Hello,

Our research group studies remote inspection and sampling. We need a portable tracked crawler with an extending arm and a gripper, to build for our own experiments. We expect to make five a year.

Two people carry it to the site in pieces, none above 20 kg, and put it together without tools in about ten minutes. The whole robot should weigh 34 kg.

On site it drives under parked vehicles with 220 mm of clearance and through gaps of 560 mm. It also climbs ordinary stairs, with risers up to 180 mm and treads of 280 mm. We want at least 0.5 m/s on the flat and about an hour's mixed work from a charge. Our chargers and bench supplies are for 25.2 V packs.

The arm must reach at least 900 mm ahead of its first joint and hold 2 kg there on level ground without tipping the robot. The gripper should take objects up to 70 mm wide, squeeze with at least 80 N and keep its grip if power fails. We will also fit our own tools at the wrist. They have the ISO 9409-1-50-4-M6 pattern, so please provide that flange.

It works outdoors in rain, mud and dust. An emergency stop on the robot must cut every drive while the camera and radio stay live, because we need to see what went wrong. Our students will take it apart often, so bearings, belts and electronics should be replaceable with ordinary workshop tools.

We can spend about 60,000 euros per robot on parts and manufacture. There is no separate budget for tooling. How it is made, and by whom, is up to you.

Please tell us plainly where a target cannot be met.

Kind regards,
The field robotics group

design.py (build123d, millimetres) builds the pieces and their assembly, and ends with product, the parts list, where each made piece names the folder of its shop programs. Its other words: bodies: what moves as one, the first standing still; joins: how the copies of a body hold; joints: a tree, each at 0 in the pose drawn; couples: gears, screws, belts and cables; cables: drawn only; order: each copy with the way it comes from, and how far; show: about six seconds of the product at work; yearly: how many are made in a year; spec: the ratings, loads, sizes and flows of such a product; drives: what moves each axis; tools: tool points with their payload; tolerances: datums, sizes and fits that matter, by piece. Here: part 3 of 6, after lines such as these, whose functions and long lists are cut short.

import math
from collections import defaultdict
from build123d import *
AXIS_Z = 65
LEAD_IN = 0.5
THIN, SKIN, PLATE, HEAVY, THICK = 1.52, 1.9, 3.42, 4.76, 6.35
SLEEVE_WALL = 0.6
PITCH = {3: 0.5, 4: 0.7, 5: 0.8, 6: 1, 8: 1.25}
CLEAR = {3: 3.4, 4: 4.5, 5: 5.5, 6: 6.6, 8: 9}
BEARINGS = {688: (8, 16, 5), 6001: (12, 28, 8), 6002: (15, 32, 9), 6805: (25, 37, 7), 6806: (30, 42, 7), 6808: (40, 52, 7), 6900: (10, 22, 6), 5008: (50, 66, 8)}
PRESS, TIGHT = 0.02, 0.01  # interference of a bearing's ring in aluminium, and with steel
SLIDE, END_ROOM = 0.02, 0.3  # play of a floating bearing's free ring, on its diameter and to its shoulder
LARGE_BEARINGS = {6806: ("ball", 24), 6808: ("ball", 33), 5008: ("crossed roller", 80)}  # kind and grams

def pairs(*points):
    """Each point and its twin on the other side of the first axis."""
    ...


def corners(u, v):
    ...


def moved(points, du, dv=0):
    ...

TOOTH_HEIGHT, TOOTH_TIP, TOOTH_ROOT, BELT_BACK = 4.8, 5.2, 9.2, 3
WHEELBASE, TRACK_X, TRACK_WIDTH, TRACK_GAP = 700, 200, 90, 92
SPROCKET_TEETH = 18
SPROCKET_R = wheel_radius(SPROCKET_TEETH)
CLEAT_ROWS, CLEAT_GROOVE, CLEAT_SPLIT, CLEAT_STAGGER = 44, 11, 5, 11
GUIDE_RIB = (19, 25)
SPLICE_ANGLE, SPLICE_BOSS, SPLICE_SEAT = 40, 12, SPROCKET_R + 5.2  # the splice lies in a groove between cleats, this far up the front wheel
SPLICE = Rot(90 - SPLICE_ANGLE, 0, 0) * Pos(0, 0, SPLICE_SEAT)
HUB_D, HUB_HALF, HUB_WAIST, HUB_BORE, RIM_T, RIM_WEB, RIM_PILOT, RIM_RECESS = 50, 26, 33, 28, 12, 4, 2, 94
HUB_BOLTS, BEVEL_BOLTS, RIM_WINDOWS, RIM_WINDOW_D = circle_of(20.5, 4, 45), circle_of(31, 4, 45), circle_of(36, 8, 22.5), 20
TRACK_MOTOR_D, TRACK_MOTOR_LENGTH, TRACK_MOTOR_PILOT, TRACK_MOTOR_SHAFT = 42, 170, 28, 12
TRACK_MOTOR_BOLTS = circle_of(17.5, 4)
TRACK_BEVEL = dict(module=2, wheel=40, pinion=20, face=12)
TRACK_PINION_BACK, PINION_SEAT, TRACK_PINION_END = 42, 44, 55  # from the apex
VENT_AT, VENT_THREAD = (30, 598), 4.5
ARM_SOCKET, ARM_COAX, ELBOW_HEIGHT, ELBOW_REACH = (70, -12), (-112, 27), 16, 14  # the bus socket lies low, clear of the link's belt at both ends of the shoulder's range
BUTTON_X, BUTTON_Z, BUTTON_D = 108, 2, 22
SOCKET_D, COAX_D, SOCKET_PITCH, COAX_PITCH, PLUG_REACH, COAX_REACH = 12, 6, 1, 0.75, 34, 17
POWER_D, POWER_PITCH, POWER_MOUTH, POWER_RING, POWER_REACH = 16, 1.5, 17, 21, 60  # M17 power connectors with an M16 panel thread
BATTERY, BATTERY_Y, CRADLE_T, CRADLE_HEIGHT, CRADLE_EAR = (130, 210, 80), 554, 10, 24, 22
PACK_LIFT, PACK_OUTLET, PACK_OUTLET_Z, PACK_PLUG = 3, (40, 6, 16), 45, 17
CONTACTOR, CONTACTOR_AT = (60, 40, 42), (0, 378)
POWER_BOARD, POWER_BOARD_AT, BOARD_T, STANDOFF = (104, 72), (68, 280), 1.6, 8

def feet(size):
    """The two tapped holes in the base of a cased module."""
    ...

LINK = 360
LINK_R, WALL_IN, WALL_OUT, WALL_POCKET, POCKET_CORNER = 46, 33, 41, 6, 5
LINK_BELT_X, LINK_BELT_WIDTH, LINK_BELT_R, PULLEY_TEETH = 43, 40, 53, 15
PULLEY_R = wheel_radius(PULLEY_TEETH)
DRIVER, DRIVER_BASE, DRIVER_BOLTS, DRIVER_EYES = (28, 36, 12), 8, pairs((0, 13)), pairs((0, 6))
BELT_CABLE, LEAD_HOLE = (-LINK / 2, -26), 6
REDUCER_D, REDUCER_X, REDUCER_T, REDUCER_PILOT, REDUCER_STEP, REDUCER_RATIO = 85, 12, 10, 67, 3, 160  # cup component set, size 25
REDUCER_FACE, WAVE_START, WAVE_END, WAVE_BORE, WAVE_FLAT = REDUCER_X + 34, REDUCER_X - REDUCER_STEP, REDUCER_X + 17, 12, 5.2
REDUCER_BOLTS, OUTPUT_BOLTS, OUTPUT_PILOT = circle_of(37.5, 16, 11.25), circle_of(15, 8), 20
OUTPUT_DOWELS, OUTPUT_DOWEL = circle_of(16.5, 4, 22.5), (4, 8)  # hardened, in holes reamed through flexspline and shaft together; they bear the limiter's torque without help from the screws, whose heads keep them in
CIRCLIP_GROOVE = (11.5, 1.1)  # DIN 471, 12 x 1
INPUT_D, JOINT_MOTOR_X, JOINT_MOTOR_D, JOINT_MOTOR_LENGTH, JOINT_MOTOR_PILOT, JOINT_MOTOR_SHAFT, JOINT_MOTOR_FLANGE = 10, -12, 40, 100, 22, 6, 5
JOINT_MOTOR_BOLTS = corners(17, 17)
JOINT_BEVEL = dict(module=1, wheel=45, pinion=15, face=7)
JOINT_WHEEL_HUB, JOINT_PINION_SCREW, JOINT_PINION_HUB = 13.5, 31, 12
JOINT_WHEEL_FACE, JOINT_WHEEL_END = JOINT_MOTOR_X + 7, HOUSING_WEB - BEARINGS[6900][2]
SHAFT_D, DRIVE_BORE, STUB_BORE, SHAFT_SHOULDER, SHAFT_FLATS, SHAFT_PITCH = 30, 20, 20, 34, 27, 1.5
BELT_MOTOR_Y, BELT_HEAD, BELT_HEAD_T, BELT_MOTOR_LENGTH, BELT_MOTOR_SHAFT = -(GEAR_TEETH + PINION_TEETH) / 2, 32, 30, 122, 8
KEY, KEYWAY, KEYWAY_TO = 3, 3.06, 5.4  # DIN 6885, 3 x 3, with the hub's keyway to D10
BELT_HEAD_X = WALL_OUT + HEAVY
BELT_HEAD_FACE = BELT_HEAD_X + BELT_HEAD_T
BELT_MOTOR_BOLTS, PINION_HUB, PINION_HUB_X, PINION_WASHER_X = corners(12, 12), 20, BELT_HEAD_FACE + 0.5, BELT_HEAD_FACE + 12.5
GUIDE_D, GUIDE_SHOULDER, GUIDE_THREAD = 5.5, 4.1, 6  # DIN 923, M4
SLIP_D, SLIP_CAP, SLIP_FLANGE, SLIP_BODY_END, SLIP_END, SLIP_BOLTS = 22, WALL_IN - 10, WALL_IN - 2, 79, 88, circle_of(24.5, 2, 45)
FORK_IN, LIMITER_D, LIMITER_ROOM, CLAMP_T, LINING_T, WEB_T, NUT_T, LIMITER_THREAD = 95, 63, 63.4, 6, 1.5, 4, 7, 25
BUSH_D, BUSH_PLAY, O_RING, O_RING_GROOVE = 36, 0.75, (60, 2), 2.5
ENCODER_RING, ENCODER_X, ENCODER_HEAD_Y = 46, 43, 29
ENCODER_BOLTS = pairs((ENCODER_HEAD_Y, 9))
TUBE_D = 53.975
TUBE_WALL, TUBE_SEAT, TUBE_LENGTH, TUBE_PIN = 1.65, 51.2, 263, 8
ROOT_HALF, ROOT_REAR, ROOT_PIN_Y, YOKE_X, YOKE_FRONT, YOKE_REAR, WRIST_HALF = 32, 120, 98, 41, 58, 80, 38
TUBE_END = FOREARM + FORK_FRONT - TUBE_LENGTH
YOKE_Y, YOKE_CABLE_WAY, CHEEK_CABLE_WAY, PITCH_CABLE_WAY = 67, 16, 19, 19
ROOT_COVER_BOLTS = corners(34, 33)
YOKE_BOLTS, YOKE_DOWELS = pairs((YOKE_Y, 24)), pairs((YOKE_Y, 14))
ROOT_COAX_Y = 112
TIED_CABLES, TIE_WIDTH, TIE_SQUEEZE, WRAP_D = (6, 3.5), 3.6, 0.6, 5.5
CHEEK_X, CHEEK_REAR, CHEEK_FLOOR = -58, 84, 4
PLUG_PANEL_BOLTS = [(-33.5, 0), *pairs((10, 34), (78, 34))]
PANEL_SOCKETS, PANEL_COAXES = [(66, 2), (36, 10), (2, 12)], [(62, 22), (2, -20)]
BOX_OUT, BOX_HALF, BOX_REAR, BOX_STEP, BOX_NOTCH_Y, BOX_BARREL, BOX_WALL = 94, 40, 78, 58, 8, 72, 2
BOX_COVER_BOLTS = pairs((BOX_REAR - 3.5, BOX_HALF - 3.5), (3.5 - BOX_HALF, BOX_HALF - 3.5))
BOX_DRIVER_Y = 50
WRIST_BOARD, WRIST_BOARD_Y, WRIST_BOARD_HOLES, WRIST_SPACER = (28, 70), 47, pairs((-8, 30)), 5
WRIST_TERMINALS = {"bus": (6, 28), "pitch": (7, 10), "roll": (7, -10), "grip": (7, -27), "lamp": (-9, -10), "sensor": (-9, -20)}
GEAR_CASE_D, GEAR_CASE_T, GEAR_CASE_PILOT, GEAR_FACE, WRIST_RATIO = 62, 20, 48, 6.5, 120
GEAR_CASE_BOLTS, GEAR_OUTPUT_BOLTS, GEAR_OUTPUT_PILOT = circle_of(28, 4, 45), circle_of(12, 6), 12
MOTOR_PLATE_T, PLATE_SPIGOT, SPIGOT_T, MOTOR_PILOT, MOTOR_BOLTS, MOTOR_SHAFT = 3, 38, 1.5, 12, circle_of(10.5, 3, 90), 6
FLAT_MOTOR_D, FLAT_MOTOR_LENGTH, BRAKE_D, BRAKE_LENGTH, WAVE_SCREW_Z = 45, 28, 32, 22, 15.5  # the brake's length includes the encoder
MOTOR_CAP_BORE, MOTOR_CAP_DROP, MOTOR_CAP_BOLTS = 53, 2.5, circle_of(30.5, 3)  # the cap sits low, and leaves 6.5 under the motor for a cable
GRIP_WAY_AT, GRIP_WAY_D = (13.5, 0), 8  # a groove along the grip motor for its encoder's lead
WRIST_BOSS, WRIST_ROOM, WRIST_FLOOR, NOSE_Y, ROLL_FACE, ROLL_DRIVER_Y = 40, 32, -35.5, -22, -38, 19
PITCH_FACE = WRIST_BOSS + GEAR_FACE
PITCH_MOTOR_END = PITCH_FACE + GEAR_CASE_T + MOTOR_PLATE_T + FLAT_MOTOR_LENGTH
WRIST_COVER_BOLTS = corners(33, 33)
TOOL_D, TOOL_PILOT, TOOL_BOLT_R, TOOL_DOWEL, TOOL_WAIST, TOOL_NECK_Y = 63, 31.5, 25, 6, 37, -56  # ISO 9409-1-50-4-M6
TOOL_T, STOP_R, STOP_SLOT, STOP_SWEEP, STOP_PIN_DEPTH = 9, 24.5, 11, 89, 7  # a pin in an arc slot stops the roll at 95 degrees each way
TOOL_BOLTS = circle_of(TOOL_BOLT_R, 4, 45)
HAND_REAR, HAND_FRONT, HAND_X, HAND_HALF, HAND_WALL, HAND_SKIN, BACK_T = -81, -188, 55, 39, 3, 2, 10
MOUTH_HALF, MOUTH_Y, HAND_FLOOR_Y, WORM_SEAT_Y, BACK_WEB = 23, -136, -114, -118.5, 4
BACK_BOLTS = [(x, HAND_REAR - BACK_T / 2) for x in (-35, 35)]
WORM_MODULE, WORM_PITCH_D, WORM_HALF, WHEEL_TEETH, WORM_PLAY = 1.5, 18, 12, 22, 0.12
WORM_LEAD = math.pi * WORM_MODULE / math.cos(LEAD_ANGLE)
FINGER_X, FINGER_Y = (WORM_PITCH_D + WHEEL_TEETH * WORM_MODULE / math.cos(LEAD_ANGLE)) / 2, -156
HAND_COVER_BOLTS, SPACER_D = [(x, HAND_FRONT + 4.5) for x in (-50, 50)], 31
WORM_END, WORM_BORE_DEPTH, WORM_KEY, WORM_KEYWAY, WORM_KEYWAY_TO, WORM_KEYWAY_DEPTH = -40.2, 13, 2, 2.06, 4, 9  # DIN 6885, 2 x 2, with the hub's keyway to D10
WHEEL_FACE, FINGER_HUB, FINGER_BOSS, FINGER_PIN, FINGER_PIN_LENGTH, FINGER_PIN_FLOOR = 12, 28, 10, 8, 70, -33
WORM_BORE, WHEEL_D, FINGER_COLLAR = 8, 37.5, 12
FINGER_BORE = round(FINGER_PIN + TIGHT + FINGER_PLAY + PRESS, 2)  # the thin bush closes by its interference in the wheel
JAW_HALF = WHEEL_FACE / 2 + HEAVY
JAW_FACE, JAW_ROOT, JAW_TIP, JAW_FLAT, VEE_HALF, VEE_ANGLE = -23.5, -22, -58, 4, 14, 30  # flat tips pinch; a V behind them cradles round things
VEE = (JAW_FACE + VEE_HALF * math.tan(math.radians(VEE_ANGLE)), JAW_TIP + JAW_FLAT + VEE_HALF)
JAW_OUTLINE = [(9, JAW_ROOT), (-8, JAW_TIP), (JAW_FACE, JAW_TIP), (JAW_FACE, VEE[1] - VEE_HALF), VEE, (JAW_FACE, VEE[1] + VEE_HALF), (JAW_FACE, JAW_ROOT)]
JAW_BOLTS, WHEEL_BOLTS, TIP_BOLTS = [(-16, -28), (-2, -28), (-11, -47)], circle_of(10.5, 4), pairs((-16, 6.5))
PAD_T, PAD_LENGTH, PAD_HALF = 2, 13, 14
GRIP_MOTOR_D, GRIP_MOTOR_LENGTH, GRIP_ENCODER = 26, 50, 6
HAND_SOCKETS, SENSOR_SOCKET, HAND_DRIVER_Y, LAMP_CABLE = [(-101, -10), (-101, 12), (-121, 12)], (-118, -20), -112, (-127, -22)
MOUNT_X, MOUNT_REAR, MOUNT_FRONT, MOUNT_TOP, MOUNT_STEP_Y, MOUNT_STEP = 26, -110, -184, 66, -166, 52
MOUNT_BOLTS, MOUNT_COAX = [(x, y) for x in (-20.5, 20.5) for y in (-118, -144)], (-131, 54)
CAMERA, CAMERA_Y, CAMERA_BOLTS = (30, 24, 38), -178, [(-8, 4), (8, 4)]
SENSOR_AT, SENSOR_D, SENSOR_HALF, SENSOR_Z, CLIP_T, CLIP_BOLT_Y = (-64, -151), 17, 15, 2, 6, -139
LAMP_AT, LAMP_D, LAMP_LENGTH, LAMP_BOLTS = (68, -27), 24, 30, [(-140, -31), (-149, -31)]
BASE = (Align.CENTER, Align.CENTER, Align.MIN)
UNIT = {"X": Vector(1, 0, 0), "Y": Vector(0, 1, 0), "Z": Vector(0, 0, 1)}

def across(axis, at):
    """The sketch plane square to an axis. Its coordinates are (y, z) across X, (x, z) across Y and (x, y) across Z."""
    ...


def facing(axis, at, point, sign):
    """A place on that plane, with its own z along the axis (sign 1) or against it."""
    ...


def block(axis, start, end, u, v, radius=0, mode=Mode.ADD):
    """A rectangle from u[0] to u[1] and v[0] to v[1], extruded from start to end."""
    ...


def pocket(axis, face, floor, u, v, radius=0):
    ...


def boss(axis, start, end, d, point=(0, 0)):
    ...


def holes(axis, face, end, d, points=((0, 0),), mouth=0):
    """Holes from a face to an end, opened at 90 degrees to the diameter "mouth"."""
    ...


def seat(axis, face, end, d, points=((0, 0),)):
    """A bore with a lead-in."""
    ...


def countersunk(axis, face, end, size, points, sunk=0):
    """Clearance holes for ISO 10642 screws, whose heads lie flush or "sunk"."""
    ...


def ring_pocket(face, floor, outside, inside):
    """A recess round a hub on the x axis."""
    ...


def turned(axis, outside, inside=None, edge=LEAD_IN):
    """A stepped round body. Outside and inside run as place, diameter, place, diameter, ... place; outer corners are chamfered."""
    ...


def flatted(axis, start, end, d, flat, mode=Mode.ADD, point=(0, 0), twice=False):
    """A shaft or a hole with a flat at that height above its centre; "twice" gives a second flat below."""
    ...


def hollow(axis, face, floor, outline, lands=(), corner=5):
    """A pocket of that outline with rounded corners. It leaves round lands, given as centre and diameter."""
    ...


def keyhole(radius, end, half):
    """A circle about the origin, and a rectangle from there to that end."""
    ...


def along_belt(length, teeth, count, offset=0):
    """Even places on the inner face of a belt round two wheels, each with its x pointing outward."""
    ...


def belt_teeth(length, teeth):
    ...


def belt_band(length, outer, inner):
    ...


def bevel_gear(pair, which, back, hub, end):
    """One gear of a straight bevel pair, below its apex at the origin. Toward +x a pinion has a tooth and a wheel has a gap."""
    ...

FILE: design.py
# ---------------------------------------------------------------- wrist

def make_wrist_root():
    """The socket for the tube, and the back of the yoke."""
    inner = 27
    with BuildPart() as root:
        block("Y", YOKE_REAR, ROOT_REAR, (-ROOT_HALF, ROOT_HALF), (-ROOT_HALF, ROOT_HALF), 4)
        block("Y", YOKE_FRONT, YOKE_REAR, (-YOKE_X, YOKE_X), (-WRIST_HALF, WRIST_HALF))
        seat("Y", ROOT_REAR, TUBE_END, TUBE_D + 0.075)
        holes("Y", TUBE_END, YOKE_FRONT, TUBE_D - 4)
        pocket("Y", YOKE_FRONT, YOKE_REAR - 3, (-inner, inner), (2.5 - WRIST_HALF, WRIST_HALF - 2.5), 6)
        holes("Y", YOKE_FRONT, YOKE_FRONT + 6, 3, ROOT_COVER_BOLTS)
        holes("Y", ROOT_REAR, YOKE_REAR + 2, 11, corners(24.5, 24.5))  # to save weight
        holes("X", -YOKE_X, YOKE_X, YOKE_CABLE_WAY, [(YOKE_Y, 0)])
        holes("Z", ROOT_HALF, -ROOT_HALF, TUBE_PIN, [(0, ROOT_PIN_Y)])
        holes("Z", ROOT_HALF, 0, COAX_D, [(0, ROOT_COAX_Y)])
        for side in (1, -1):
            holes("X", side * YOKE_X, side * inner, 5, YOKE_BOLTS)
            holes("X", side * YOKE_X, side * (YOKE_X - 8), 4, YOKE_DOWELS, 4.6)
    return root.part


def make_root_cover():
    """Opens the yoke for threading the cables"""
    with BuildPart() as cover:
        block("Y", YOKE_FRONT - THIN, YOKE_FRONT, (0.5 - YOKE_X, YOKE_X - 0.5), (-WRIST_HALF, WRIST_HALF), 1)
        holes("Y", YOKE_FRONT - THIN, YOKE_FRONT, CLEAR[3], ROOT_COVER_BOLTS)
    return cover.part


def wrist_cheek(start, end):
    with BuildSketch(across("X", start)) as outline:
        Circle(WRIST_HALF)
        Rectangle(CHEEK_REAR, 2 * WRIST_HALF, align=(Align.MIN, Align.CENTER))
        fillet(outline.vertices().group_by(Axis.X)[-1], 2)
    extrude(outline.sketch, end - start)


def make_wrist_cheek():
    """The hollow near side of the yoke; its spigot slides into the 6805 bearing, which floats on it."""
    bore, _, width = BEARINGS[6805]
    floor, shoulder, end = -YOKE_X - CHEEK_FLOOR, -WRIST_BOSS - END_ROOM, width - WRIST_BOSS
    with BuildPart() as cheek:
        wrist_cheek(CHEEK_X, -YOKE_X)
        boss("X", -YOKE_X, shoulder, bore + 3.5)
        boss("X", shoulder, end, bore - SLIDE)
        chamfer(cheek.faces().sort_by(Axis.X)[-1].outer_wire().edges(), LEAD_IN)
        hollow("X", CHEEK_X, floor, keyhole(WRIST_HALF - 2.5, CHEEK_REAR - 2.5, WRIST_HALF - 2.5), [(p, 8) for p in PLUG_PANEL_BOLTS])
        holes("X", floor, end, PITCH_CABLE_WAY)
        holes("X", floor, -YOKE_X, CHEEK_CABLE_WAY, [(YOKE_Y, 0)])
        holes("X", floor, -YOKE_X, CLEAR[5], YOKE_BOLTS)
        holes("X", -YOKE_X, floor, 4, YOKE_DOWELS, 4.6)
        holes("X", CHEEK_X, CHEEK_X + 7, 3, PLUG_PANEL_BOLTS)
    return cheek.part


def make_plug_panel():
    outer = CHEEK_X - PLATE
    with BuildPart() as panel:
        wrist_cheek(outer, CHEEK_X)
        holes("X", outer, CHEEK_X, CLEAR[3], PLUG_PANEL_BOLTS)
        holes("X", outer, CHEEK_X, SOCKET_D, PANEL_SOCKETS)
        holes("X", outer, CHEEK_X, COAX_D, PANEL_COAXES)
    return panel.part


def make_drive_box():
    """The far side of the yoke. It holds the pitch drive, its driver and the wrist board."""
    outer, room = BOX_OUT - THIN, BOX_HALF - BOX_WALL
    with BuildPart() as box:
        block("X", BOX_STEP, outer, (-BOX_HALF, BOX_REAR), (-BOX_HALF, BOX_HALF), 2)
        with BuildSketch(across("X", YOKE_X)) as outline:
            Circle(BOX_BARREL / 2)
            with Locations((BOX_NOTCH_Y, 0)):
                Rectangle(BOX_REAR - BOX_NOTCH_Y, 2 * BOX_HALF, align=(Align.MIN, Align.CENTER))
            fillet([v for v in outline.vertices() if v.X > 0 and abs(v.Y) < BOX_HALF - 1], 3.5)
            fillet(outline.vertices().group_by(Axis.X)[-1], 2)
        extrude(amount=BOX_STEP - YOKE_X)
        pocket("X", outer, BOX_STEP + BOX_WALL, (-room, BOX_REAR - BOX_WALL), (-room, room), 14)
        pocket("X", outer, PITCH_FACE, (BOX_NOTCH_Y + BOX_WALL, BOX_REAR - BOX_WALL), (-room, room), 14)
        holes("X", outer, PITCH_FACE, BOX_BARREL - 2 * BOX_WALL)
        seat("X", PITCH_FACE, YOKE_X, GEAR_CASE_PILOT)
        holes("X", PITCH_FACE, YOKE_X, 3, GEAR_CASE_BOLTS + moved(WRIST_BOARD_HOLES, WRIST_BOARD_Y))
        holes("X", PITCH_FACE, YOKE_X, YOKE_CABLE_WAY, [(YOKE_Y, 0)])
        holes("X", PITCH_FACE, YOKE_X, CLEAR[5], YOKE_BOLTS)
        holes("X", YOKE_X, PITCH_FACE, 4, YOKE_DOWELS, 4.6)
        holes("X", outer, outer - 6, 3, BOX_COVER_BOLTS)
    return box.part

def make_box_cover():
    with BuildPart() as cover:
        block("X", BOX_OUT - THIN, BOX_OUT, (-BOX_HALF, BOX_REAR), (-BOX_HALF, BOX_HALF), 2)
        holes("X", BOX_OUT - THIN, BOX_OUT, CLEAR[3], BOX_COVER_BOLTS + moved(MOTOR_CAP_BOLTS, 0, -MOTOR_CAP_DROP) + moved(DRIVER_BOLTS, BOX_DRIVER_Y))
        holes("X", BOX_OUT - THIN, BOX_OUT, MOTOR_CAP_BORE, [(0, -MOTOR_CAP_DROP)])
    return cover.part


def make_motor_cap():
    """Covers the pitch motor's brake and encoder and their cable, on the far side of the drive box"""
    end = PITCH_MOTOR_END + BRAKE_LENGTH + 1
    step, tail = end - 8, BRAKE_D + 2 + 2 * MOTOR_CAP_DROP
    with BuildPart() as cap:
        turned("X", (BOX_OUT, MOTOR_CAP_BORE + 14, BOX_OUT + 4.5, MOTOR_CAP_BORE + 3, step + 1.5, tail + 3, end + 1.5), (BOX_OUT, MOTOR_CAP_BORE, step, tail, end, 0, end + 1.5))
        holes("X", BOX_OUT, BOX_OUT + 4.5, 3, MOTOR_CAP_BOLTS)
    return cap.part


def make_wrist_board():
    with BuildPart() as board:
        block("Z", 0, BOARD_T, (-WRIST_BOARD[0] / 2, WRIST_BOARD[0] / 2), (-WRIST_BOARD[1] / 2, WRIST_BOARD[1] / 2))
        holes("Z", 0, BOARD_T, 3.2, WRIST_BOARD_HOLES)
        holes("Z", 0, BOARD_T, 1.8, moved([WRIST_TERMINALS["bus"]], 5.3, -5.6))  # the peg of the Mega-Fit header
    return board.part


def make_wrist_housing():
    """Pitches in the yoke, and holds the roll drive behind its round nose."""
    _, outside, width = BEARINGS[6805]
    nose = NOSE_Y - WRIST_HALF
    with BuildPart() as housing:
        with BuildSketch(across("Z", -WRIST_HALF)):
            with Locations((0, NOSE_Y)):
                Circle(WRIST_HALF)
                Rectangle(2 * WRIST_HALF, WRIST_HALF - NOSE_Y, align=(Align.CENTER, Align.MIN))
        extrude(amount=2 * WRIST_HALF)
        for side in (1, -1):
            ring_pocket(side * WRIST_HALF, side * (WRIST_ROOM + 3), 64, 42)  # to save weight
            boss("X", side * WRIST_HALF, side * WRIST_BOSS, 42)
        boss("X", WRIST_BOSS, WRIST_BOSS + 2, GEAR_OUTPUT_PILOT - 0.04)
        pocket("Y", WRIST_HALF, ROLL_FACE, (-WRIST_ROOM, WRIST_ROOM), (WRIST_FLOOR, -WRIST_FLOOR), 10)
        holes("Y", nose, TOOL_NECK_Y + 1, TOOL_D + 1)
        holes("Y", nose, ROLL_FACE, TOOL_WAIST + 1)
        holes("Y", ROLL_FACE, ROLL_FACE - GEAR_FACE - 0.5, GEAR_CASE_PILOT)
        holes("Y", TOOL_NECK_Y + 1, TOOL_NECK_Y + 1.5 + STOP_PIN_DEPTH, 6, [(0, STOP_R)], 6.6)
        countersunk("Z", -WRIST_HALF, WRIST_FLOOR, 3, moved(DRIVER_BOLTS, 0, ROLL_DRIVER_Y))
        holes("Y", ROLL_FACE, ROLL_FACE - 9, 3, GEAR_CASE_BOLTS)
        seat("X", -WRIST_BOSS, width - WRIST_BOSS, outside - PRESS)
        holes("X", -WRIST_BOSS, -WRIST_ROOM, outside - 3)
        countersunk("X", WRIST_ROOM, WRIST_BOSS, 4, GEAR_OUTPUT_BOLTS)
        holes("Y", WRIST_HALF, WRIST_HALF - 6, 3, WRIST_COVER_BOLTS)
    return housing.part


def make_wrist_cover():
    with BuildPart() as cover:
        block("Y", WRIST_HALF, WRIST_HALF + THIN, (-WRIST_HALF, WRIST_HALF), (-WRIST_HALF, WRIST_HALF), 1)
        holes("Y", WRIST_HALF, WRIST_HALF + THIN, CLEAR[3], WRIST_COVER_BOLTS)
    return cover.part


def make_motor_plate():
    """The motor stands on its top; its spigot, turned with the bore, centres it in a wrist gear or in the hand."""
    with BuildPart() as plate:
        turned("Z", (-SPIGOT_T, PLATE_SPIGOT - 0.02, 0, GEAR_CASE_D, MOTOR_PLATE_T), (-SPIGOT_T, MOTOR_PILOT, MOTOR_PLATE_T), 0.3)
        holes("Z", 0, MOTOR_PLATE_T, CLEAR[3], GEAR_CASE_BOLTS)
        countersunk("Z", -SPIGOT_T, MOTOR_PLATE_T, 3, MOTOR_BOLTS)
    return plate.part


def make_tool_flange():
    """ISO 9409-1-50-4-M6. It is hollow from behind, and the ends of the longer slot are the roll's stops."""
    face, floor = ROLL_FACE - GEAR_FACE, HAND_REAR + TOOL_T
    with BuildPart() as flange:
        turned("Y", (HAND_REAR, TOOL_D, TOOL_NECK_Y, TOOL_WAIST, face, GEAR_OUTPUT_PILOT - 0.04, face + 2), (HAND_REAR, TOOL_PILOT, face - 6, 0, face + 2))
        with BuildSketch(across("Y", floor)):
            for middle, sweep in ((90, STOP_SWEEP), (270, 52)):
                SlotArc(Edge.make_circle(STOP_R, start_angle=middle - sweep, end_angle=middle + sweep), STOP_SLOT)
        extrude(amount=TOOL_NECK_Y - floor, dir=UNIT["Y"], mode=Mode.SUBTRACT)
        holes("Y", HAND_REAR, TOOL_NECK_Y - 1.5, GRIP_WAY_D, [GRIP_WAY_AT])
        holes("Y", face - 6, face, CLEAR[4], GEAR_OUTPUT_BOLTS)
        holes("Y", HAND_REAR, floor, 6, TOOL_BOLTS)
        holes("Y", HAND_REAR, HAND_REAR + 7, TOOL_DOWEL, [(0, TOOL_BOLT_R)], TOOL_DOWEL + 0.6)
    return flange.part


# ---------------------------------------------------------------- hand

def make_hand_back():
    """Bolts to the tool flange, and closes the hand from behind."""
    x, z, front = HAND_X - HAND_WALL - 0.05, HAND_HALF - HAND_SKIN - 0.05, HAND_REAR - BACK_T
    with BuildPart() as back:
        block("Y", HAND_REAR, front, (-x, x), (-z, z), 10)
        boss("Y", HAND_REAR, HAND_REAR + 3, TOOL_PILOT - 0.04)
        pocket("Y", front, HAND_REAR - BACK_WEB, (-29, 29), (2 - z, z - 2), 5)
        holes("Y", front, HAND_REAR + 3, GRIP_MOTOR_D + 1)
        holes("Y", front, HAND_REAR + 3, GRIP_WAY_D, [GRIP_WAY_AT])
        holes("Y", front, HAND_REAR, CLEAR[6], TOOL_BOLTS)
        holes("Y", HAND_REAR, front, TOOL_DOWEL, [(0, TOOL_BOLT_R)], TOOL_DOWEL + 0.6)
        for side in (1, -1):
            pocket("Y", front, HAND_REAR - 2, (side * 31, side * (x - 2)), (-25, 25), 5)
            holes("Z", side * z, side * (z - 9.5), 3, BACK_BOLTS)
    return back.part


def hand_pocket(face, floor, lands):
    """Lightens the roof or the floor of the mouth, around lands given as centre and diameter."""
    with BuildSketch(across("Z", face)) as outline:
        with Locations((0, (MOUTH_Y + HAND_FRONT) / 2)):
            Rectangle(2 * (HAND_X - HAND_SKIN), MOUTH_Y - HAND_FRONT - 2 * HAND_SKIN)
        for centre, d in lands + [((s * FINGER_X, FINGER_Y), FINGER_PIN + 6) for s in (1, -1)]:
            with Locations(centre):
                Circle(d / 2, mode=Mode.SUBTRACT)
        offset(amount=-4)
        offset(amount=4)
    extrude(outline.sketch, floor - face, dir=UNIT["Z"], mode=Mode.SUBTRACT)


def make_hand_housing():
    """One block: the motor room behind, the worm's bearings in the middle, and the mouth for the fingers in front."""
    x, z, roof = HAND_X - HAND_WALL, HAND_HALF - HAND_SKIN, HAND_HALF - THIN
    pins = [(s * FINGER_X, FINGER_Y) for s in (1, -1)]
    _, outside, width = BEARINGS[6001]
    with BuildPart() as hand:
        block("Y", HAND_REAR, HAND_FRONT, (-HAND_X, HAND_X), (-HAND_HALF, HAND_HALF))
        pocket("Y", HAND_REAR, HAND_FLOOR_Y, (-x, x), (-z, z), 10)
        for side in (1, -1):
            pocket("Y", HAND_FLOOR_Y, MOUTH_Y + 2.5, (side * 23.5, side * x), (-z, z), 10)
            pocket("Y", HAND_FLOOR_Y, MOUTH_Y + 2.5, (-16.5, 16.5), (side * 20.5, side * z), 6)
        holes("Y", HAND_FLOOR_Y, HAND_FLOOR_Y - SPIGOT_T - 0.5, PLATE_SPIGOT)
        holes("Y", HAND_FLOOR_Y, WORM_SEAT_Y, SPACER_D)
        seat("Y", WORM_SEAT_Y, WORM_SEAT_Y - 2 * width, outside - PRESS)
        holes("Y", WORM_SEAT_Y, MOUTH_Y, outside - 2.5)
        holes("Y", HAND_FLOOR_Y, HAND_FLOOR_Y - 9, 3, GEAR_CASE_BOLTS)
        pocket("Y", HAND_FRONT, MOUTH_Y, (-x, x), (-MOUTH_HALF, MOUTH_HALF), 8.5)
        pocket("Z", HAND_HALF, roof, (-HAND_X, HAND_X), (MOUTH_Y, HAND_FRONT))
        hand_pocket(roof, MOUTH_HALF + 2, [(p, 10) for p in MOUNT_BOLTS + HAND_COVER_BOLTS if p[1] < MOUTH_Y])
        hand_pocket(-HAND_HALF, -MOUTH_HALF - 2, [((HAND_X - 1, LAMP_BOLTS[0][0] - 4), 24)])
        holes("Z", roof, FINGER_PIN_FLOOR, FINGER_PIN, pins, FINGER_PIN + 0.6)
        holes("Z", roof, roof - 6, 3, HAND_COVER_BOLTS)
        for side in (1, -1):
            countersunk("Z", side * HAND_HALF, side * z, 3, BACK_BOLTS)
        holes("Z", HAND_HALF, HAND_HALF - 8, 3, MOUNT_BOLTS)
        holes("X", -HAND_X, -x, SOCKET_D, HAND_SOCKETS)
        holes("X", -HAND_X, -x, COAX_D, [SENSOR_SOCKET])
        holes("X", -HAND_X, 8 - x, 3, moved(pairs((CLIP_BOLT_Y, SENSOR_HALF + CLIP_T / 2)), 0, SENSOR_Z))
        holes("X", HAND_X, HAND_X - 7, 3, LAMP_BOLTS)
        countersunk("X", HAND_X, x, 3, moved(DRIVER_BOLTS, HAND_DRIVER_Y))
        holes("X", HAND_X, x, LEAD_HOLE, [LAMP_CABLE])
    return hand.part


def make_hand_cover():
    """Keeps the finger pins in. The camera's lead passes its window"""
    with BuildPart() as cover:
        block("Z", HAND_HALF - THIN, HAND_HALF, (-HAND_X, HAND_X), (HAND_FRONT, MOUTH_Y - 0.3), 1)
        pocket("Z", HAND_HALF - THIN, HAND_HALF, (-15, 15), (MOUNT_FRONT + 3, MOUTH_Y + 10), 5)
        holes("Z", HAND_HALF - THIN, HAND_HALF, CLEAR[3], [p for p in MOUNT_BOLTS + HAND_COVER_BOLTS if p[1] < MOUTH_Y])
    return cover.part


def make_bearing_spacer():
    """Holds the worm's bearings against their shoulder when the fingers push outward"""
    rear, front = FINGER_Y - HAND_FLOOR_Y + SPIGOT_T, FINGER_Y - WORM_SEAT_Y
    with BuildPart() as spacer:
        turned("Z", (rear, SPACER_D - 0.1, front), (rear, 24, front), 0)
    return spacer.part


def make_worm_shaft(broached=True):
    """Keyed to the gearmotor. A flat drives the worm, and a screw holds it against the collar. Origin level with the finger pivots"""
    bore, _, width = BEARINGS[6001]
    rear, end = FINGER_Y - WORM_SEAT_Y, WORM_HALF - 0.5
    with BuildPart() as shaft:
        turned("Z", (WORM_END, bore + TIGHT, rear - CIRCLIP_GROOVE[1], CIRCLIP_GROOVE[0], rear, bore + TIGHT, rear + 2 * width, 14, -WORM_HALF, WORM_BORE - 0.02, end), edge=0.3)
        pocket("Z", end, -WORM_HALF, (-bore, bore), (flat_of(WORM_BORE) - 0.02, bore))
        holes("Z", end, end - 10, 4)
        holes("Z", WORM_END, WORM_END + WORM_BORE_DEPTH, MOTOR_SHAFT)
        if broached:
            pocket("Z", WORM_END, WORM_END + WORM_KEYWAY_DEPTH, (0, WORM_KEYWAY_TO), (-WORM_KEYWAY / 2, WORM_KEYWAY / 2))
    return shaft.part


def make_finger_bush():
    """Pressed into a worm wheel up to its collar, which a finger plate shuts in. It runs on a fixed pin, and its ends place the finger in the mouth."""
    half, face, d = MOUTH_HALF - 0.1, WHEEL_FACE / 2, FINGER_BOSS + PRESS
    with BuildPart() as bush:
        turned("Z", (-half, d, 0.06 - JAW_HALF, FINGER_COLLAR, -face, d, half), edge=0.2)
        holes("Z", half, -half, FINGER_BORE)
    return bush.part


def make_finger_spacer():
    """Keeps a finger plate clear of the worm"""
    with BuildPart() as spacer:
        boss("Z", 0, HEAVY, FINGER_HUB)
        holes("Z", 0, HEAVY, FINGER_COLLAR + 0.3)
        holes("Z", 0, HEAVY, CLEAR[3], WHEEL_BOLTS)
    return spacer.part


def make_finger_plate():
    with BuildPart() as plate:
        with BuildSketch():
            Polygon((FINGER_HUB / 2, 0), (-FINGER_HUB / 2, 0), (-FINGER_HUB / 2, -10), *JAW_OUTLINE[::-1], align=None)
            Circle(FINGER_HUB / 2)
        extrude(amount=PLATE)
        holes("Z", 0, PLATE, FINGER_BOSS + 0.2)
        holes("Z", 0, PLATE, CLEAR[3], JAW_BOLTS + WHEEL_BOLTS)
    return plate.part


def make_jaw():
    with BuildPart() as jaw:
        with BuildSketch(across("Z", -JAW_HALF)) as outline:
            Polygon(*JAW_OUTLINE[::-1], align=None)
            fillet(outline.vertices().sort_by_distance(VEE)[0], 5)
        extrude(amount=2 * JAW_HALF)
        for side in (1, -1):
            holes("Z", side * JAW_HALF, side * 2, 3, JAW_BOLTS)
        holes("Y", JAW_TIP, JAW_TIP + 8, 3, TIP_BOLTS)
        holes("Z", JAW_HALF, -JAW_HALF, 11, [(-7, -37)])  # to save weight
    return jaw.part


def make_finger_tip():
    """A steel wear plate on the end of each finger."""
    (outer, tip), (inner, _) = JAW_OUTLINE[1:3]
    with BuildPart() as plate:
        block("Y", tip, tip - SKIN, (inner, outer), (-JAW_HALF - PLATE, JAW_HALF + PLATE), 1.5)
        holes("Y", tip, tip - SKIN, CLEAR[3], TIP_BOLTS)
    return plate.part


def rubber_pad(length):
    """It lies on a face of the jaw, from a corner at the origin along +y."""
    with BuildPart() as pad:
        block("X", 0, -PAD_T, (0, length), (-PAD_HALF, PAD_HALF), 1)
    return pad.part


def make_jaw_pad():
    return rubber_pad(PAD_LENGTH)


def make_tip_pad():
    return rubber_pad(JAW_FLAT)


def make_camera_mount():
    """A hollow step on top of the hand; the camera's lead runs inside it."""
    with BuildPart() as mount:
        block("Z", HAND_HALF, MOUNT_STEP, (-MOUNT_X, MOUNT_X), (MOUNT_FRONT, MOUNT_REAR), 3)
        block("Z", MOUNT_STEP, MOUNT_TOP, (-MOUNT_X, MOUNT_X), (MOUNT_STEP_Y, MOUNT_REAR), 3)
        pocket("Z", HAND_HALF, MOUNT_TOP - 2, (-16, 16), (MOUNT_STEP_Y + 2, MOUNT_REAR - 2), 5)
        pocket("Z", HAND_HALF, MOUNT_TOP - 2, (-22, 22), (-139, -123), 5)
        pocket("Z", HAND_HALF, MOUNT_TOP - 2, (-24, 24), (MOUNT_STEP_Y + 2, -149), 5)
        pocket("Z", HAND_HALF, MOUNT_STEP - 3, (-24, 24), (MOUNT_FRONT + 2, -149), 5)
        holes("Z", MOUNT_TOP, HAND_HALF, CLEAR[3], MOUNT_BOLTS)
        holes("Z", MOUNT_TOP, MOUNT_TOP - 7, 6.5, MOUNT_BOLTS)
        holes("Z", MOUNT_STEP, HAND_HALF, CLEAR[3], moved(CAMERA_BOLTS, 0, CAMERA_Y))
        holes("Z", MOUNT_STEP, HAND_HALF, LEAD_HOLE, [(0, CAMERA_Y + CAMERA_BOLTS[0][1])])
        holes("X", -MOUNT_X, -14, COAX_D, [MOUNT_COAX])
    return mount.part


def make_sensor_clip():
    """One at each end of the red sensor. Origin on the sensor's axis."""
    wall, y = -HAND_X - SENSOR_AT[0], CLIP_BOLT_Y - SENSOR_AT[1]
    with BuildPart() as clip:
        block("Z", -CLIP_T / 2, CLIP_T / 2, (-7, wall), (-7.5, y + 4), 2)
        holes("Z", CLIP_T / 2, -CLIP_T / 2, 10)
        holes("X", -7, wall, CLEAR[3], [(y, 0)])
    return clip.part


# ---------------------------------------------------------------- bought parts

def thread(d, start, end, pitch=None, male=False):
    return {"male": male, "d": d, "pitch": pitch or PITCH[d], "from": list(start), "to": list(end)}


def tapped(axis, face, end, d, points):
    return [thread(d, facing(axis, face, p, 1).position, facing(axis, end, p, 1).position) for p in points]


def hexagon(start, end, flats, mode=Mode.ADD):
    with BuildSketch(across("Z", start)) as outline:
        RegularPolygon(flats / 2, 6, major_radius=False)
    extrude(outline.sketch, end - start, mode=mode)


def make_cap_screw(size, length):
    head, key = {3: (5.5, 2.5), 4: (7, 3), 5: (8.5, 4), 6: (10, 5)}[size]
    with BuildPart() as screw:
        turned("Z", (-length, size, 0, head, size), edge=0)
        hexagon(0.45 * size, size, key, Mode.SUBTRACT)
    return screw.part


def make_hex_screw(size, length, flats, height):
    with BuildPart() as screw:
        boss("Z", 0, -length, size)
        hexagon(0, height, flats)
    return screw.part


def make_button_screw(size, length):
    head, key = {3: (5.7, 2), 4: (7.6, 2.5), 5: (9.5, 3), 6: (10.5, 4)}[size]
    top = 0.55 * size
    with BuildPart() as screw:
        with BuildSketch(Plane.XZ):
            with BuildLine():
                Polyline((0.2 * head + 0.2, top), (0, top), (0, -length), (size / 2, -length), (size / 2, 0), (head / 2, 0), (head / 2, 0.15 * top))
                RadiusArc((head / 2, 0.15 * top), (0.2 * head + 0.2, top), -0.55 * head)
            make_face()
        revolve(axis=Axis.Z)
        hexagon(0.3 * top, top, key, Mode.SUBTRACT)
    return screw.part


def make_shoulder_screw(size, shoulder, length):
    """DIN 923."""
    d, head, height = {3: (4, 7, 1.8), 4: (GUIDE_D, 8.5, 2.4)}[size]
    with BuildPart() as screw:
        turned("Z", (-shoulder - length, size, -shoulder, d, 0, head, height), edge=0.3)
        pocket("Z", height, height / 2, (-head, head), (-0.4, 0.4))
    return screw.part


def make_flat_screw(size, length):
    head, key = 2.24 * size, {3: 2, 4: 2.5, 5: 3}[size]
    with BuildPart() as screw:
        with BuildSketch(Plane.XZ):
            Polygon((0, 0), (0, -length), (size / 2, -length), (size / 2, (size - head) / 2), (head / 2, 0), align=None)
        revolve(axis=Axis.Z)
        hexagon(-0.4 * size, 0, key, Mode.SUBTRACT)
    return screw.part


def make_set_screw(size, length):
    with BuildPart() as screw:
        with BuildSketch(Plane.XZ):
            Polygon((0, 0), (0, -length), (0.38 * size, -length), (size / 2, 0.12 * size - length), (size / 2, 0), align=None)
        revolve(axis=Axis.Z)
        hexagon(-0.4 * length, 0, size / 2, Mode.SUBTRACT)
    return screw.part


def make_dowel(d, length):
    with BuildPart() as pin:
        turned("Z", (0, d, length), edge=0.1 * d)
    return pin.part


def make_pull_dowel(d, length):
    """ISO 8735, m6: a screw in its end draws it from a blind hole."""
    with BuildPart() as pin:
        turned("Z", (0, d + TIGHT, length), edge=0.1 * d)
        holes("Z", length, length - 12, 5)
    return pin.part


def make_grooved_pin(length):
    """ISO 8745, solid, as it sits in its hole."""
    return make_dowel(TUBE_PIN + 0.04, length)


def make_ring(outside, bore, height):
    """Washers, spacers, linings and standoffs."""
    with BuildPart() as ring:
        turned("Z", (0, outside, height), (0, bore, height), 0)
    return ring.part


def make_sleeve(hole, length):
    return make_ring(hole - 0.05, hole - 2 * SLEEVE_WALL, length)


def make_nut(size, flats, height):
    with BuildPart() as nut:
        hexagon(0, height, flats)
        holes("Z", 0, height, size)
    return nut.part


def make_bearing_ring(number, which):
    """In the large bearings the inner ring is drawn with its row of balls, which runs in the groove of the outer ring."""
    bore, outside, width = BEARINGS[number]
    split = bore + 0.32 * (outside - bore)
    balls = bore + 0.7 * (outside - bore)

    def race(play):
        row = (width / 4 - play, balls + 2 * play, 3 * width / 4 + play, split + 2 * play) if number in LARGE_BEARINGS else ()
        return 0, split + 2 * play, *row, width

    with BuildPart() as ring:
        if which == "inner":
            turned("Z", race(0), (0, bore, width), 0.3)
        else:
            turned("Z", (0, outside, width), race(0.05), 0.3)
    return ring.part


def make_track():
    """T20 belt with two lanes of teeth, two guide ribs, and rows of cleats whose splits are staggered."""
    half, back = TRACK_WIDTH / 2, SPROCKET_R + BELT_BACK
    height = AXIS_Z - SPROCKET_R + 1
    with BuildPart() as tread:
        with BuildSketch(across("X", -half)):
            add(belt_band(WHEELBASE, AXIS_Z, SPROCKET_R))
            with Locations(*along_belt(WHEELBASE, SPROCKET_TEETH, CLEAT_ROWS)):
                Polygon((BELT_BACK, 1 - CLEAT_GROOVE / 2), (height, -CLEAT_GROOVE / 2), (height, CLEAT_GROOVE / 2), (BELT_BACK, CLEAT_GROOVE / 2 - 1), align=None, mode=Mode.SUBTRACT)
        extrude(amount=TRACK_WIDTH)
        rows = along_belt(WHEELBASE, SPROCKET_TEETH, CLEAT_ROWS, 0.5)
        with Locations(*[across("X", CLEAT_STAGGER * (-1) ** k).location * row * Pos(BELT_BACK + 0.5, 0) for k, row in enumerate(rows)]):
            Box(height, 42, CLEAT_SPLIT, align=(Align.MIN, Align.CENTER, Align.CENTER), mode=Mode.SUBTRACT)
        with Locations(SPLICE * Rot(180, 0, 0)):  # a moulded-in nut, whose screw locks the cross pin of the splice
            Cylinder(SPLICE_BOSS / 2, BELT_BACK, align=BASE)
            Cylinder(5 / 2, 2 * BELT_BACK, align=BASE, mode=Mode.SUBTRACT)
    teeth, rib = belt_teeth(WHEELBASE, SPROCKET_TEETH), belt_band(WHEELBASE, back - 1, SPROCKET_R - TOOTH_HEIGHT)
    lanes = [(teeth, GUIDE_RIB[1] + 1, half), (rib, *GUIDE_RIB)]
    inside = [extrude(across("X", side * start) * outline, end - start, dir=(side, 0, 0)) for outline, start, end in lanes for side in (1, -1)]
    with BuildPart() as track:
        add([tread.part, *inside])
    return track.part


def make_link_belt():
    with BuildPart() as belt:
        with BuildSketch(across("X", LINK_BELT_X)):
            with Locations((-LINK, 0)):
                add(belt_band(LINK, LINK_BELT_R, PULLEY_R))
                add(belt_teeth(LINK, PULLEY_TEETH))
        extrude(amount=LINK_BELT_WIDTH)
    return belt.part


def flat_of(d):
    """How far the flat of a motor shaft lies from its centre."""
    return d / 2 - (1 if d > 8 else 0.5)


def make_track_motor():
    """Gearhead, motor, brake and encoder, behind the face at z = 0."""
    with BuildPart() as motor:
        turned("Z", (-TRACK_MOTOR_LENGTH, 36, 32 - TRACK_MOTOR_LENGTH, 40, -66, TRACK_MOTOR_D, 0, TRACK_MOTOR_PILOT - 0.04, 2))
        holes("Z", 2, -20, TRACK_MOTOR_SHAFT + 0.1)
        holes("Z", 0, -10, 4, TRACK_MOTOR_BOLTS)
    return motor.part


def make_motor_shaft(d, inside, flat_from, length):
    with BuildPart() as shaft:
        boss("Z", 0.1 - inside, length, d)
        pocket("Z", length, flat_from, (-d, d), (flat_of(d), d))
    return shaft.part


def make_track_bevel_wheel():
    with BuildPart() as wheel:
        bevel_gear(TRACK_BEVEL, "wheel", HUB_HALF, 0, HUB_HALF)
        holes("Z", 0, -HUB_HALF, HUB_D)
        holes("Z", -HUB_HALF, 6 - HUB_HALF, 4, BEVEL_BOLTS)
    return wheel.part


def flat_bore(d, end):
    flatted("Z", 0, -end, d + 0.02, flat_of(d) + 0.02, Mode.SUBTRACT)


def make_track_bevel_pinion():
    """Its hub is the journal of a 6805 bearing, and slides on the motor's flatted shaft."""
    journal = BEARINGS[6805][0]
    with BuildPart() as pinion:
        bevel_gear(TRACK_BEVEL, "pinion", TRACK_PINION_BACK, journal + 3.5, PINION_SEAT)
        boss("Z", -PINION_SEAT, -TRACK_PINION_END, journal + TIGHT)
        flat_bore(TRACK_MOTOR_SHAFT, TRACK_PINION_END)
    return pinion.part


def make_joint_bevel_wheel():
    end = JOINT_WHEEL_END - JOINT_MOTOR_X
    with BuildPart() as wheel:
        bevel_gear(JOINT_BEVEL, "wheel", 11, JOINT_WHEEL_HUB, end)
        flat_bore(INPUT_D, end)
        holes("Z", 0, JOINT_MOTOR_X - JOINT_WHEEL_FACE, 26)
    return wheel.part


def make_joint_bevel_pinion():
    with BuildPart() as pinion:
        bevel_gear(JOINT_BEVEL, "pinion", 23.5, JOINT_PINION_HUB, 36)
        flat_bore(JOINT_MOTOR_SHAFT, 36)
        holes("Y", JOINT_PINION_HUB / 2, 0, 3, [(0, -JOINT_PINION_SCREW)])
    return pinion.part


def worm_thread_half(radius, play):
    """Half the thickness of the worm's thread at that radius, along its axis."""
    return (WORM_LEAD / 2 - play) / 2 - (radius - WORM_PITCH_D / 2) * math.tan(math.radians(20))


def make_worm():
    """Hardened and ground; single start, right hand, lead angle 4.8 degrees: it holds the grip without power."""
    tip, root = WORM_PITCH_D / 2 + WORM_MODULE, WORM_PITCH_D / 2 - 1.25 * WORM_MODULE
    with BuildPart() as turn:
        with BuildSketch(Plane.XZ):
            Polygon(*[(r, side * (WORM_LEAD / 2 - worm_thread_half(r, WORM_PLAY))) for r, side in ((root, -1), (tip + 0.3, -1), (tip + 0.3, 1), (root, 1))], align=None)
        sweep(path=Edge.make_helix(WORM_LEAD, WORM_LEAD, WORM_PITCH_D / 2), is_frenet=True)
    with BuildPart() as worm:
        turned("Z", (-WORM_HALF, 2 * tip, WORM_HALF), edge=0.3)
        for k in range(-4, 3):
            with Locations((0, 0, k * WORM_LEAD)):
                add(turn.part, mode=Mode.SUBTRACT)
        flatted("Z", -WORM_HALF, WORM_HALF, WORM_BORE, flat_of(WORM_BORE), Mode.SUBTRACT)
    return worm.part


def throat_gap(z):
    """A gap of the worm wheel, toward +x, at that height: what the worm's section there sweeps out as it rolls on the wheel."""
    worm_r, slope, rise = WORM_PITCH_D / 2, math.tan(math.radians(20)), WORM_LEAD / (2 * math.pi)
    tip, floor = (math.sqrt((worm_r + k * WORM_MODULE) ** 2 - z**2) for k in (1, 1.25))

    def contact(reach, side):
        radius = math.hypot(reach, z)
        flank = side * worm_thread_half(radius, -WORM_PLAY) + rise * math.atan2(z, reach)
        touch = (reach - worm_r) / (side * slope * reach / radius + rise * z / radius**2)
        return Vector(FINGER_X - reach, touch, z).rotate(Axis.Z, math.degrees((flank - touch) / (FINGER_X - worm_r)))

    flanks = [[contact(tip + (worm_r - 1.2 * WORM_MODULE - tip) * k / 4, side) for k in range(5)] for side in (-1, 1)]
    roots = [Vector(flank[0].X, flank[0].Y).normalized() * (FINGER_X - floor) + (0, 0, z) for flank in flanks]
    chain = [flanks[1][0], roots[1], roots[0], flanks[0][0]]
    return Wire([Edge.make_spline(flanks[0]), Edge.make_line(flanks[0][-1], flanks[1][-1]), Edge.make_spline(flanks[1][::-1]), *map(Edge.make_line, chain, chain[1:])])


def make_worm_wheel():
    """Throated: its teeth wrap the worm, and bear on it along a line."""
    half = WHEEL_FACE / 2
    gap = Solid.make_loft([throat_gap((half + 0.3) * k / 3) for k in range(-3, 4)])
    with BuildPart() as wheel:
        boss("Z", -half, half, WHEEL_D)
        Torus(FINGER_X, WORM_PITCH_D / 2 - WORM_MODULE, mode=Mode.SUBTRACT)
        with PolarLocations(0, WHEEL_TEETH, 180 / WHEEL_TEETH):
            add(gap, mode=Mode.SUBTRACT)
        holes("Z", -half, half, FINGER_BOSS, mouth=FINGER_BOSS + 0.6)
        holes("Z", half, -half, 3, WHEEL_BOLTS)
    return wheel.part


def make_joint_motor():
    with BuildPart() as motor:
        turned("Z", (-JOINT_MOTOR_LENGTH, 34, 16 - JOINT_MOTOR_LENGTH, 38, -64, JOINT_MOTOR_D, 0, JOINT_MOTOR_PILOT - 0.04, 3))
        block("Z", -JOINT_MOTOR_FLANGE, 0, (-21, 21), (-21, 21), 3)
        holes("Z", 0, -JOINT_MOTOR_FLANGE, CLEAR[3], JOINT_MOTOR_BOLTS)
        holes("Z", 3, -20, JOINT_MOTOR_SHAFT + 0.1)
    return motor.part


def make_reducer_case():
    """The circular spline."""
    face = REDUCER_X + REDUCER_T
    with BuildPart() as case:
        turned("X", (REDUCER_X, REDUCER_D, face, REDUCER_PILOT - 0.02, face + REDUCER_STEP), (REDUCER_X, 63.1, face + REDUCER_STEP), 0.3)
        holes("X", REDUCER_X, face, CLEAR[4], REDUCER_BOLTS)
    return case.part


def make_reducer_output():
    """The flexspline: a thin cup, with a boss for the drive shaft."""
    floor = REDUCER_FACE - REDUCER_STEP
    with BuildPart() as output:
        turned("X", (REDUCER_X, 63, floor + 0.9, 40, REDUCER_FACE), (REDUCER_X, 61.3, floor, OUTPUT_PILOT, REDUCER_FACE), 0)
        holes("X", floor, REDUCER_FACE, CLEAR[6], OUTPUT_BOLTS)
        holes("X", floor, REDUCER_FACE, OUTPUT_DOWEL[0], OUTPUT_DOWELS)
    return output.part


def make_reducer_input():
    """The wave generator, on its self-aligning hub."""
    with BuildPart() as wave:
        turned("X", (WAVE_START, 26, REDUCER_X + 0.5, 61.2, REDUCER_X + REDUCER_T - 0.5, 26, WAVE_END), edge=0.3)
        flatted("X", WAVE_START, WAVE_END, WAVE_BORE + 0.02, WAVE_FLAT + 0.02, Mode.SUBTRACT)
    return wave.part


def make_slip_ring_stator():
    """Its leads leave sideways, behind the flange."""
    with BuildPart() as stator:
        turned("X", (SLIP_CAP, SLIP_D, SLIP_BODY_END), (SLIP_CAP, 0, WALL_IN, 10.1, SLIP_BODY_END))
        with BuildSketch(across("X", SLIP_FLANGE)):
            SlotOverall(60, SLIP_D + 2, rotation=45)
        extrude(amount=WALL_IN - SLIP_FLANGE)
        holes("X", SLIP_FLANGE, WALL_IN, CLEAR[3], SLIP_BOLTS)
    return stator.part


def make_slip_ring_rotor():
    """Its rubber drive bush is bonded into the stub shaft."""
    with BuildPart() as rotor:
        turned("X", (WALL_IN + 0.1, 10, SLIP_BODY_END + 1, STUB_BORE - 0.05, SLIP_END))
    return rotor.part


def make_o_ring():
    bore, cord = O_RING
    with BuildPart() as ring:
        Torus((bore + cord) / 2, cord / 2)
    return ring.part

def make_belt_motor():
    """Right-angle gearmotor; the output axis is the x axis."""
    half = BELT_HEAD / 2
    with BuildPart() as motor:
        block("X", BELT_HEAD_X, BELT_HEAD_FACE, (-half, half), (-half, half), 3)
        with Locations(facing("Y", -half, (BELT_HEAD_X + BELT_HEAD_T / 2, 0), -1)):
            Cylinder(14, BELT_MOTOR_LENGTH - half, align=BASE)
        holes("X", BELT_HEAD_FACE, BELT_HEAD_X, CLEAR[3], BELT_MOTOR_BOLTS)
        holes("X", BELT_HEAD_FACE, BELT_HEAD_FACE - 20, BELT_MOTOR_SHAFT + 0.1)
    return motor.part


def shaft_key(start, end, width, keyway):
    block("Z", start, end, (0, keyway - 0.2), (0.02 - width / 2, width / 2 - 0.02))


def make_belt_motor_shaft():
    """With its shoulder and key, and an M4 thread in its end."""
    with BuildPart() as shaft:
        turned("Z", (-19.9, BELT_MOTOR_SHAFT, 0.1, BELT_MOTOR_SHAFT + 4, 0.5, BELT_MOTOR_SHAFT, 12), edge=0)
        shaft_key(1, 11, KEY, KEYWAY_TO)
        holes("Z", 12, 2, 4)
    return shaft.part


def make_grip_motor_shaft():
    """With its key."""
    with BuildPart() as shaft:
        turned("Z", (-11.9, MOTOR_SHAFT - 0.02, 15))
        shaft_key(5.3, 13.3, WORM_KEY, WORM_KEYWAY_TO)
    return shaft.part


def make_ring_nut(d, outside):
    """KM5 or KM6."""
    with BuildPart() as nut:
        turned("Z", (0, outside, NUT_T), (0, d, NUT_T))
        with PolarLocations(outside / 2, 4):
            Box(4, 5, NUT_T, align=BASE, mode=Mode.SUBTRACT)
    return nut.part


def make_disc_spring(thickness, height):
    with BuildPart() as spring:
        with BuildSketch(Plane.XZ):
            Polygon((LIMITER_D / 2, 0), (LIMITER_D / 2, thickness), (18, height), (15.5, height), (15.5, height - thickness), (LIMITER_D / 2 - 2.5, 0), align=None)
        revolve(axis=Axis.Z)
    return spring.part


def make_encoder_head():
    with BuildPart() as head:
        block("X", WALL_OUT, WALL_OUT + 8, (ENCODER_RING / 2 + 1, ENCODER_HEAD_Y + 5), (-13, 13), 2)
        holes("X", WALL_OUT, WALL_OUT + 8, CLEAR[3], ENCODER_BOLTS)
    return head.part


def make_wrist_gear_case():
    """The mounting face is z = 0, the output looks down."""
    with BuildPart() as case:
        turned("Z", (-4, GEAR_CASE_PILOT - 0.04, 0, GEAR_CASE_D, GEAR_CASE_T), (-4, 42.1, 2, 46, 8, 36, GEAR_CASE_T - 2, PLATE_SPIGOT, GEAR_CASE_T), 0.3)
        holes("Z", 0, GEAR_CASE_T, CLEAR[3], GEAR_CASE_BOLTS)
    return case.part


def make_wrist_gear_output():
    with BuildPart() as output:
        turned("Z", (-GEAR_FACE, 42, 2.1, 45.9, 7.9), (-GEAR_FACE, GEAR_OUTPUT_PILOT, 3 - GEAR_FACE, 0, 7.9), 0.3)
        holes("Z", -GEAR_FACE, 9 - GEAR_FACE, 4, GEAR_OUTPUT_BOLTS)
    return output.part


def make_wrist_gear_input():
    """The wave generator, on its self-aligning hub."""
    with BuildPart() as wave:
        turned("Z", (8.1, 35.9, WAVE_SCREW_Z - 2.5, 14, WAVE_SCREW_Z + 2.5), edge=0.3)
        flatted("Z", 8.1, GEAR_CASE_T, MOTOR_SHAFT + 0.02, flat_of(MOTOR_SHAFT) + 0.02, Mode.SUBTRACT)
        holes("Y", 7, 0, 3, [(0, WAVE_SCREW_Z)])
    return wave.part


def make_small_motor(d, length, tail_d, tail):
    """The flat wrist motor or the hand's gearmotor, behind the face at z = 0; the tail is its brake or encoder."""
    with BuildPart() as motor:
        turned("Z", (-length - tail, tail_d, -length, d, 0, MOTOR_PILOT - 0.02, 2))
        holes("Z", 2, -12, MOTOR_SHAFT + 0.1)
        holes("Z", 0, -6, 3, [(-x, y) for x, y in MOTOR_BOLTS])
    return motor.part


def make_circlip():
    with BuildPart() as clip:
        turned("Z", (0, 15.6, 1), (0, CIRCLIP_GROOVE[0], 1), 0)
        pocket("Z", 0, 1, (-1, 1), (0, -9))
    return clip.part


def make_servo_driver():
    """Its base plate is z = 0."""
    w, l, h = DRIVER
    with BuildPart() as driver:
        block("Z", 0, DRIVER_BASE, (-w / 2, w / 2), (-l / 2, l / 2), 2)
        holes("Z", 0, DRIVER_BASE, CLEAR[3], DRIVER_EYES)
        for side in (1, -1):
            block("Z", DRIVER_BASE, h, (side * (w / 2 - 1), side * (w / 2 - 7)), (3 - l / 2, l / 2 - 3))
        holes("Z", 0, 6, 3, DRIVER_BOLTS)
    return driver.part


def make_module(size, fins=0):
    """A cased unit with a row of terminals along each end."""
    w, l, h = size
    with BuildPart() as module:
        block("Z", 0, h - 6, (-w / 2, w / 2), (-l / 2, l / 2), 3)
        for side in (1, -1):
            block("Z", h - 6, h, (4 - w / 2, w / 2 - 4), (side * (l / 2 - 1), side * (l / 2 - 8)))
        for k in range(fins):
            x = (k + 0.5) * (w - 12) / fins + 6 - w / 2
            block("Z", h - 6, h - 1, (x - 1, x + 1), (12 - l / 2, l / 2 - 12))
        holes("Z", 0, 6, 3, feet(size))
    return module.part


def make_contactor():
    w, l, h = CONTACTOR
    with BuildPart() as contactor:
        block("Z", 0, 8, (-w / 2, w / 2), (-l / 2, l / 2), 3)
        boss("Z", 8, h - 6, l - 2)
        for side in (1, -1):
            boss("Z", h - 6, h, 9, (side * 10, 0))
        holes("Z", 0, 6, 3, feet(CONTACTOR))
    return contactor.part


def pack_outlet(start, end, margin, mode=Mode.ADD):
    """A block at the pack's outlet, between two distances from its front."""
    x, z, front = PACK_OUTLET[0] / 2 + margin, PACK_OUTLET[2] / 2 + margin, -BATTERY[1] / 2
    block("Y", front - start, front - end, (-x, x), (PACK_OUTLET_Z - z, PACK_OUTLET_Z + z), 2, mode)


def make_battery():
    """With its outlet in front, and a lifting strap on top."""
    w, l, h = BATTERY
    with BuildPart() as pack:
        block("Z", 0, h, (-w / 2, w / 2), (-l / 2, l / 2), 6)
        pack_outlet(0, PACK_OUTLET[1], 0)
        block("Z", h, h + 3, (-50, 50), (4 - l / 2, 22 - l / 2))
        pocket("Z", h, h + 1.5, (-40, 40), (-l / 2, 0))
    return pack.part


def make_battery_plug():
    """Its shroud grips the outlet."""
    with BuildPart() as plug:
        pack_outlet(0, PACK_PLUG, 2)
        pack_outlet(0, PACK_OUTLET[1], -0.02, Mode.SUBTRACT)
    return plug.part


def make_button(head, height):
    """The operator of a 22 mm panel switch, on the panel's face at z = 0."""
    with BuildPart() as button:
        turned("Z", (-14, BUTTON_D, 0, 29, 6, 20, 10, head, height), edge=1)
    return button.part


def make_contact_block():
    with BuildPart() as contacts:
        block("Z", 0, 38, (-15, 15), (-15, 15), 3)
        holes("Z", 0, 13, BUTTON_D)
    return contacts.part


def make_socket(d, flats, mouth):
    """A round panel socket, on the panel's face at z = 0."""
    with BuildPart() as socket:
        turned("Z", (-2 * d / 3, d, 0, mouth + 2, 6), edge=0)
        hexagon(0, 3, flats)
        holes("Z", 6, 0.4, mouth)
    return socket.part


def make_angled_socket():
    """Stands on the panel's face at z = 0, and takes its plug from +x."""
    half = POWER_RING / 2
    with BuildPart() as socket:
        boss("Z", 0, -8, POWER_D)
        block("Z", 0, ELBOW_HEIGHT + half, (-half, half), (-half, half), 4)
        boss("X", 0, ELBOW_REACH + 6, POWER_MOUTH + 2, (0, ELBOW_HEIGHT))
        holes("X", ELBOW_REACH + 6, ELBOW_REACH, POWER_MOUTH, [(0, ELBOW_HEIGHT)])
    return socket.part


def make_socket_cap():
    with BuildPart() as cap:
        turned("Z", (1.5, 9, 6, 13, 10), edge=0.4)
    return cap.part


def make_vent():
    """Lets the closed hull breathe through a membrane, and lets out gas from the pack."""
    with BuildPart() as vent:
        turned("Z", (-VENT_THREAD, SOCKET_D, 0, 16, 3), (-VENT_THREAD, 7, 1, 0, 3))
    return vent.part


def make_plug(ring, mouth, length):
    """A screw-locking plug, as it sits in its socket."""
    with BuildPart() as plug:
        turned("Z", (0.5, mouth, 6, ring, 0.42 * length, ring - 3, 0.7 * length, ring - 1, 0.82 * length, ring / 2 + 1, length), edge=0.4)
    return plug.part


def make_clamp_plug():
    """A plug whose cable is held by a saddle with two screws."""
    with BuildPart() as plug:
        add(make_plug(14, 9, PLUG_REACH))
        block("Z", PLUG_REACH - 6, PLUG_REACH - 1, (-8, 8), (-3, 3), 1.5)
        for side in (1, -1):
            boss("Y", 3, 4.5, 3.5, (side * 5.5, PLUG_REACH - 3.5))
    return plug.part


def make_cable_tie():
    """Pulled tight round two cables, the thicker one on the z axis."""
    thick, thin = TIED_CABLES
    with BuildPart() as tie:
        with BuildSketch():
            with Locations((thin / 2, 0)):
                SlotOverall(thick + thin + 2, thick + 2)
                SlotOverall(thick + thin - TIE_SQUEEZE, thick - TIE_SQUEEZE, mode=Mode.SUBTRACT)
        extrude(amount=TIE_WIDTH / 2, both=True)
        block("X", thick / 2 + thin + 0.2, thick / 2 + thin + 5, (-2.5, 2.5), (-3, 3), 1)
    return tie.part
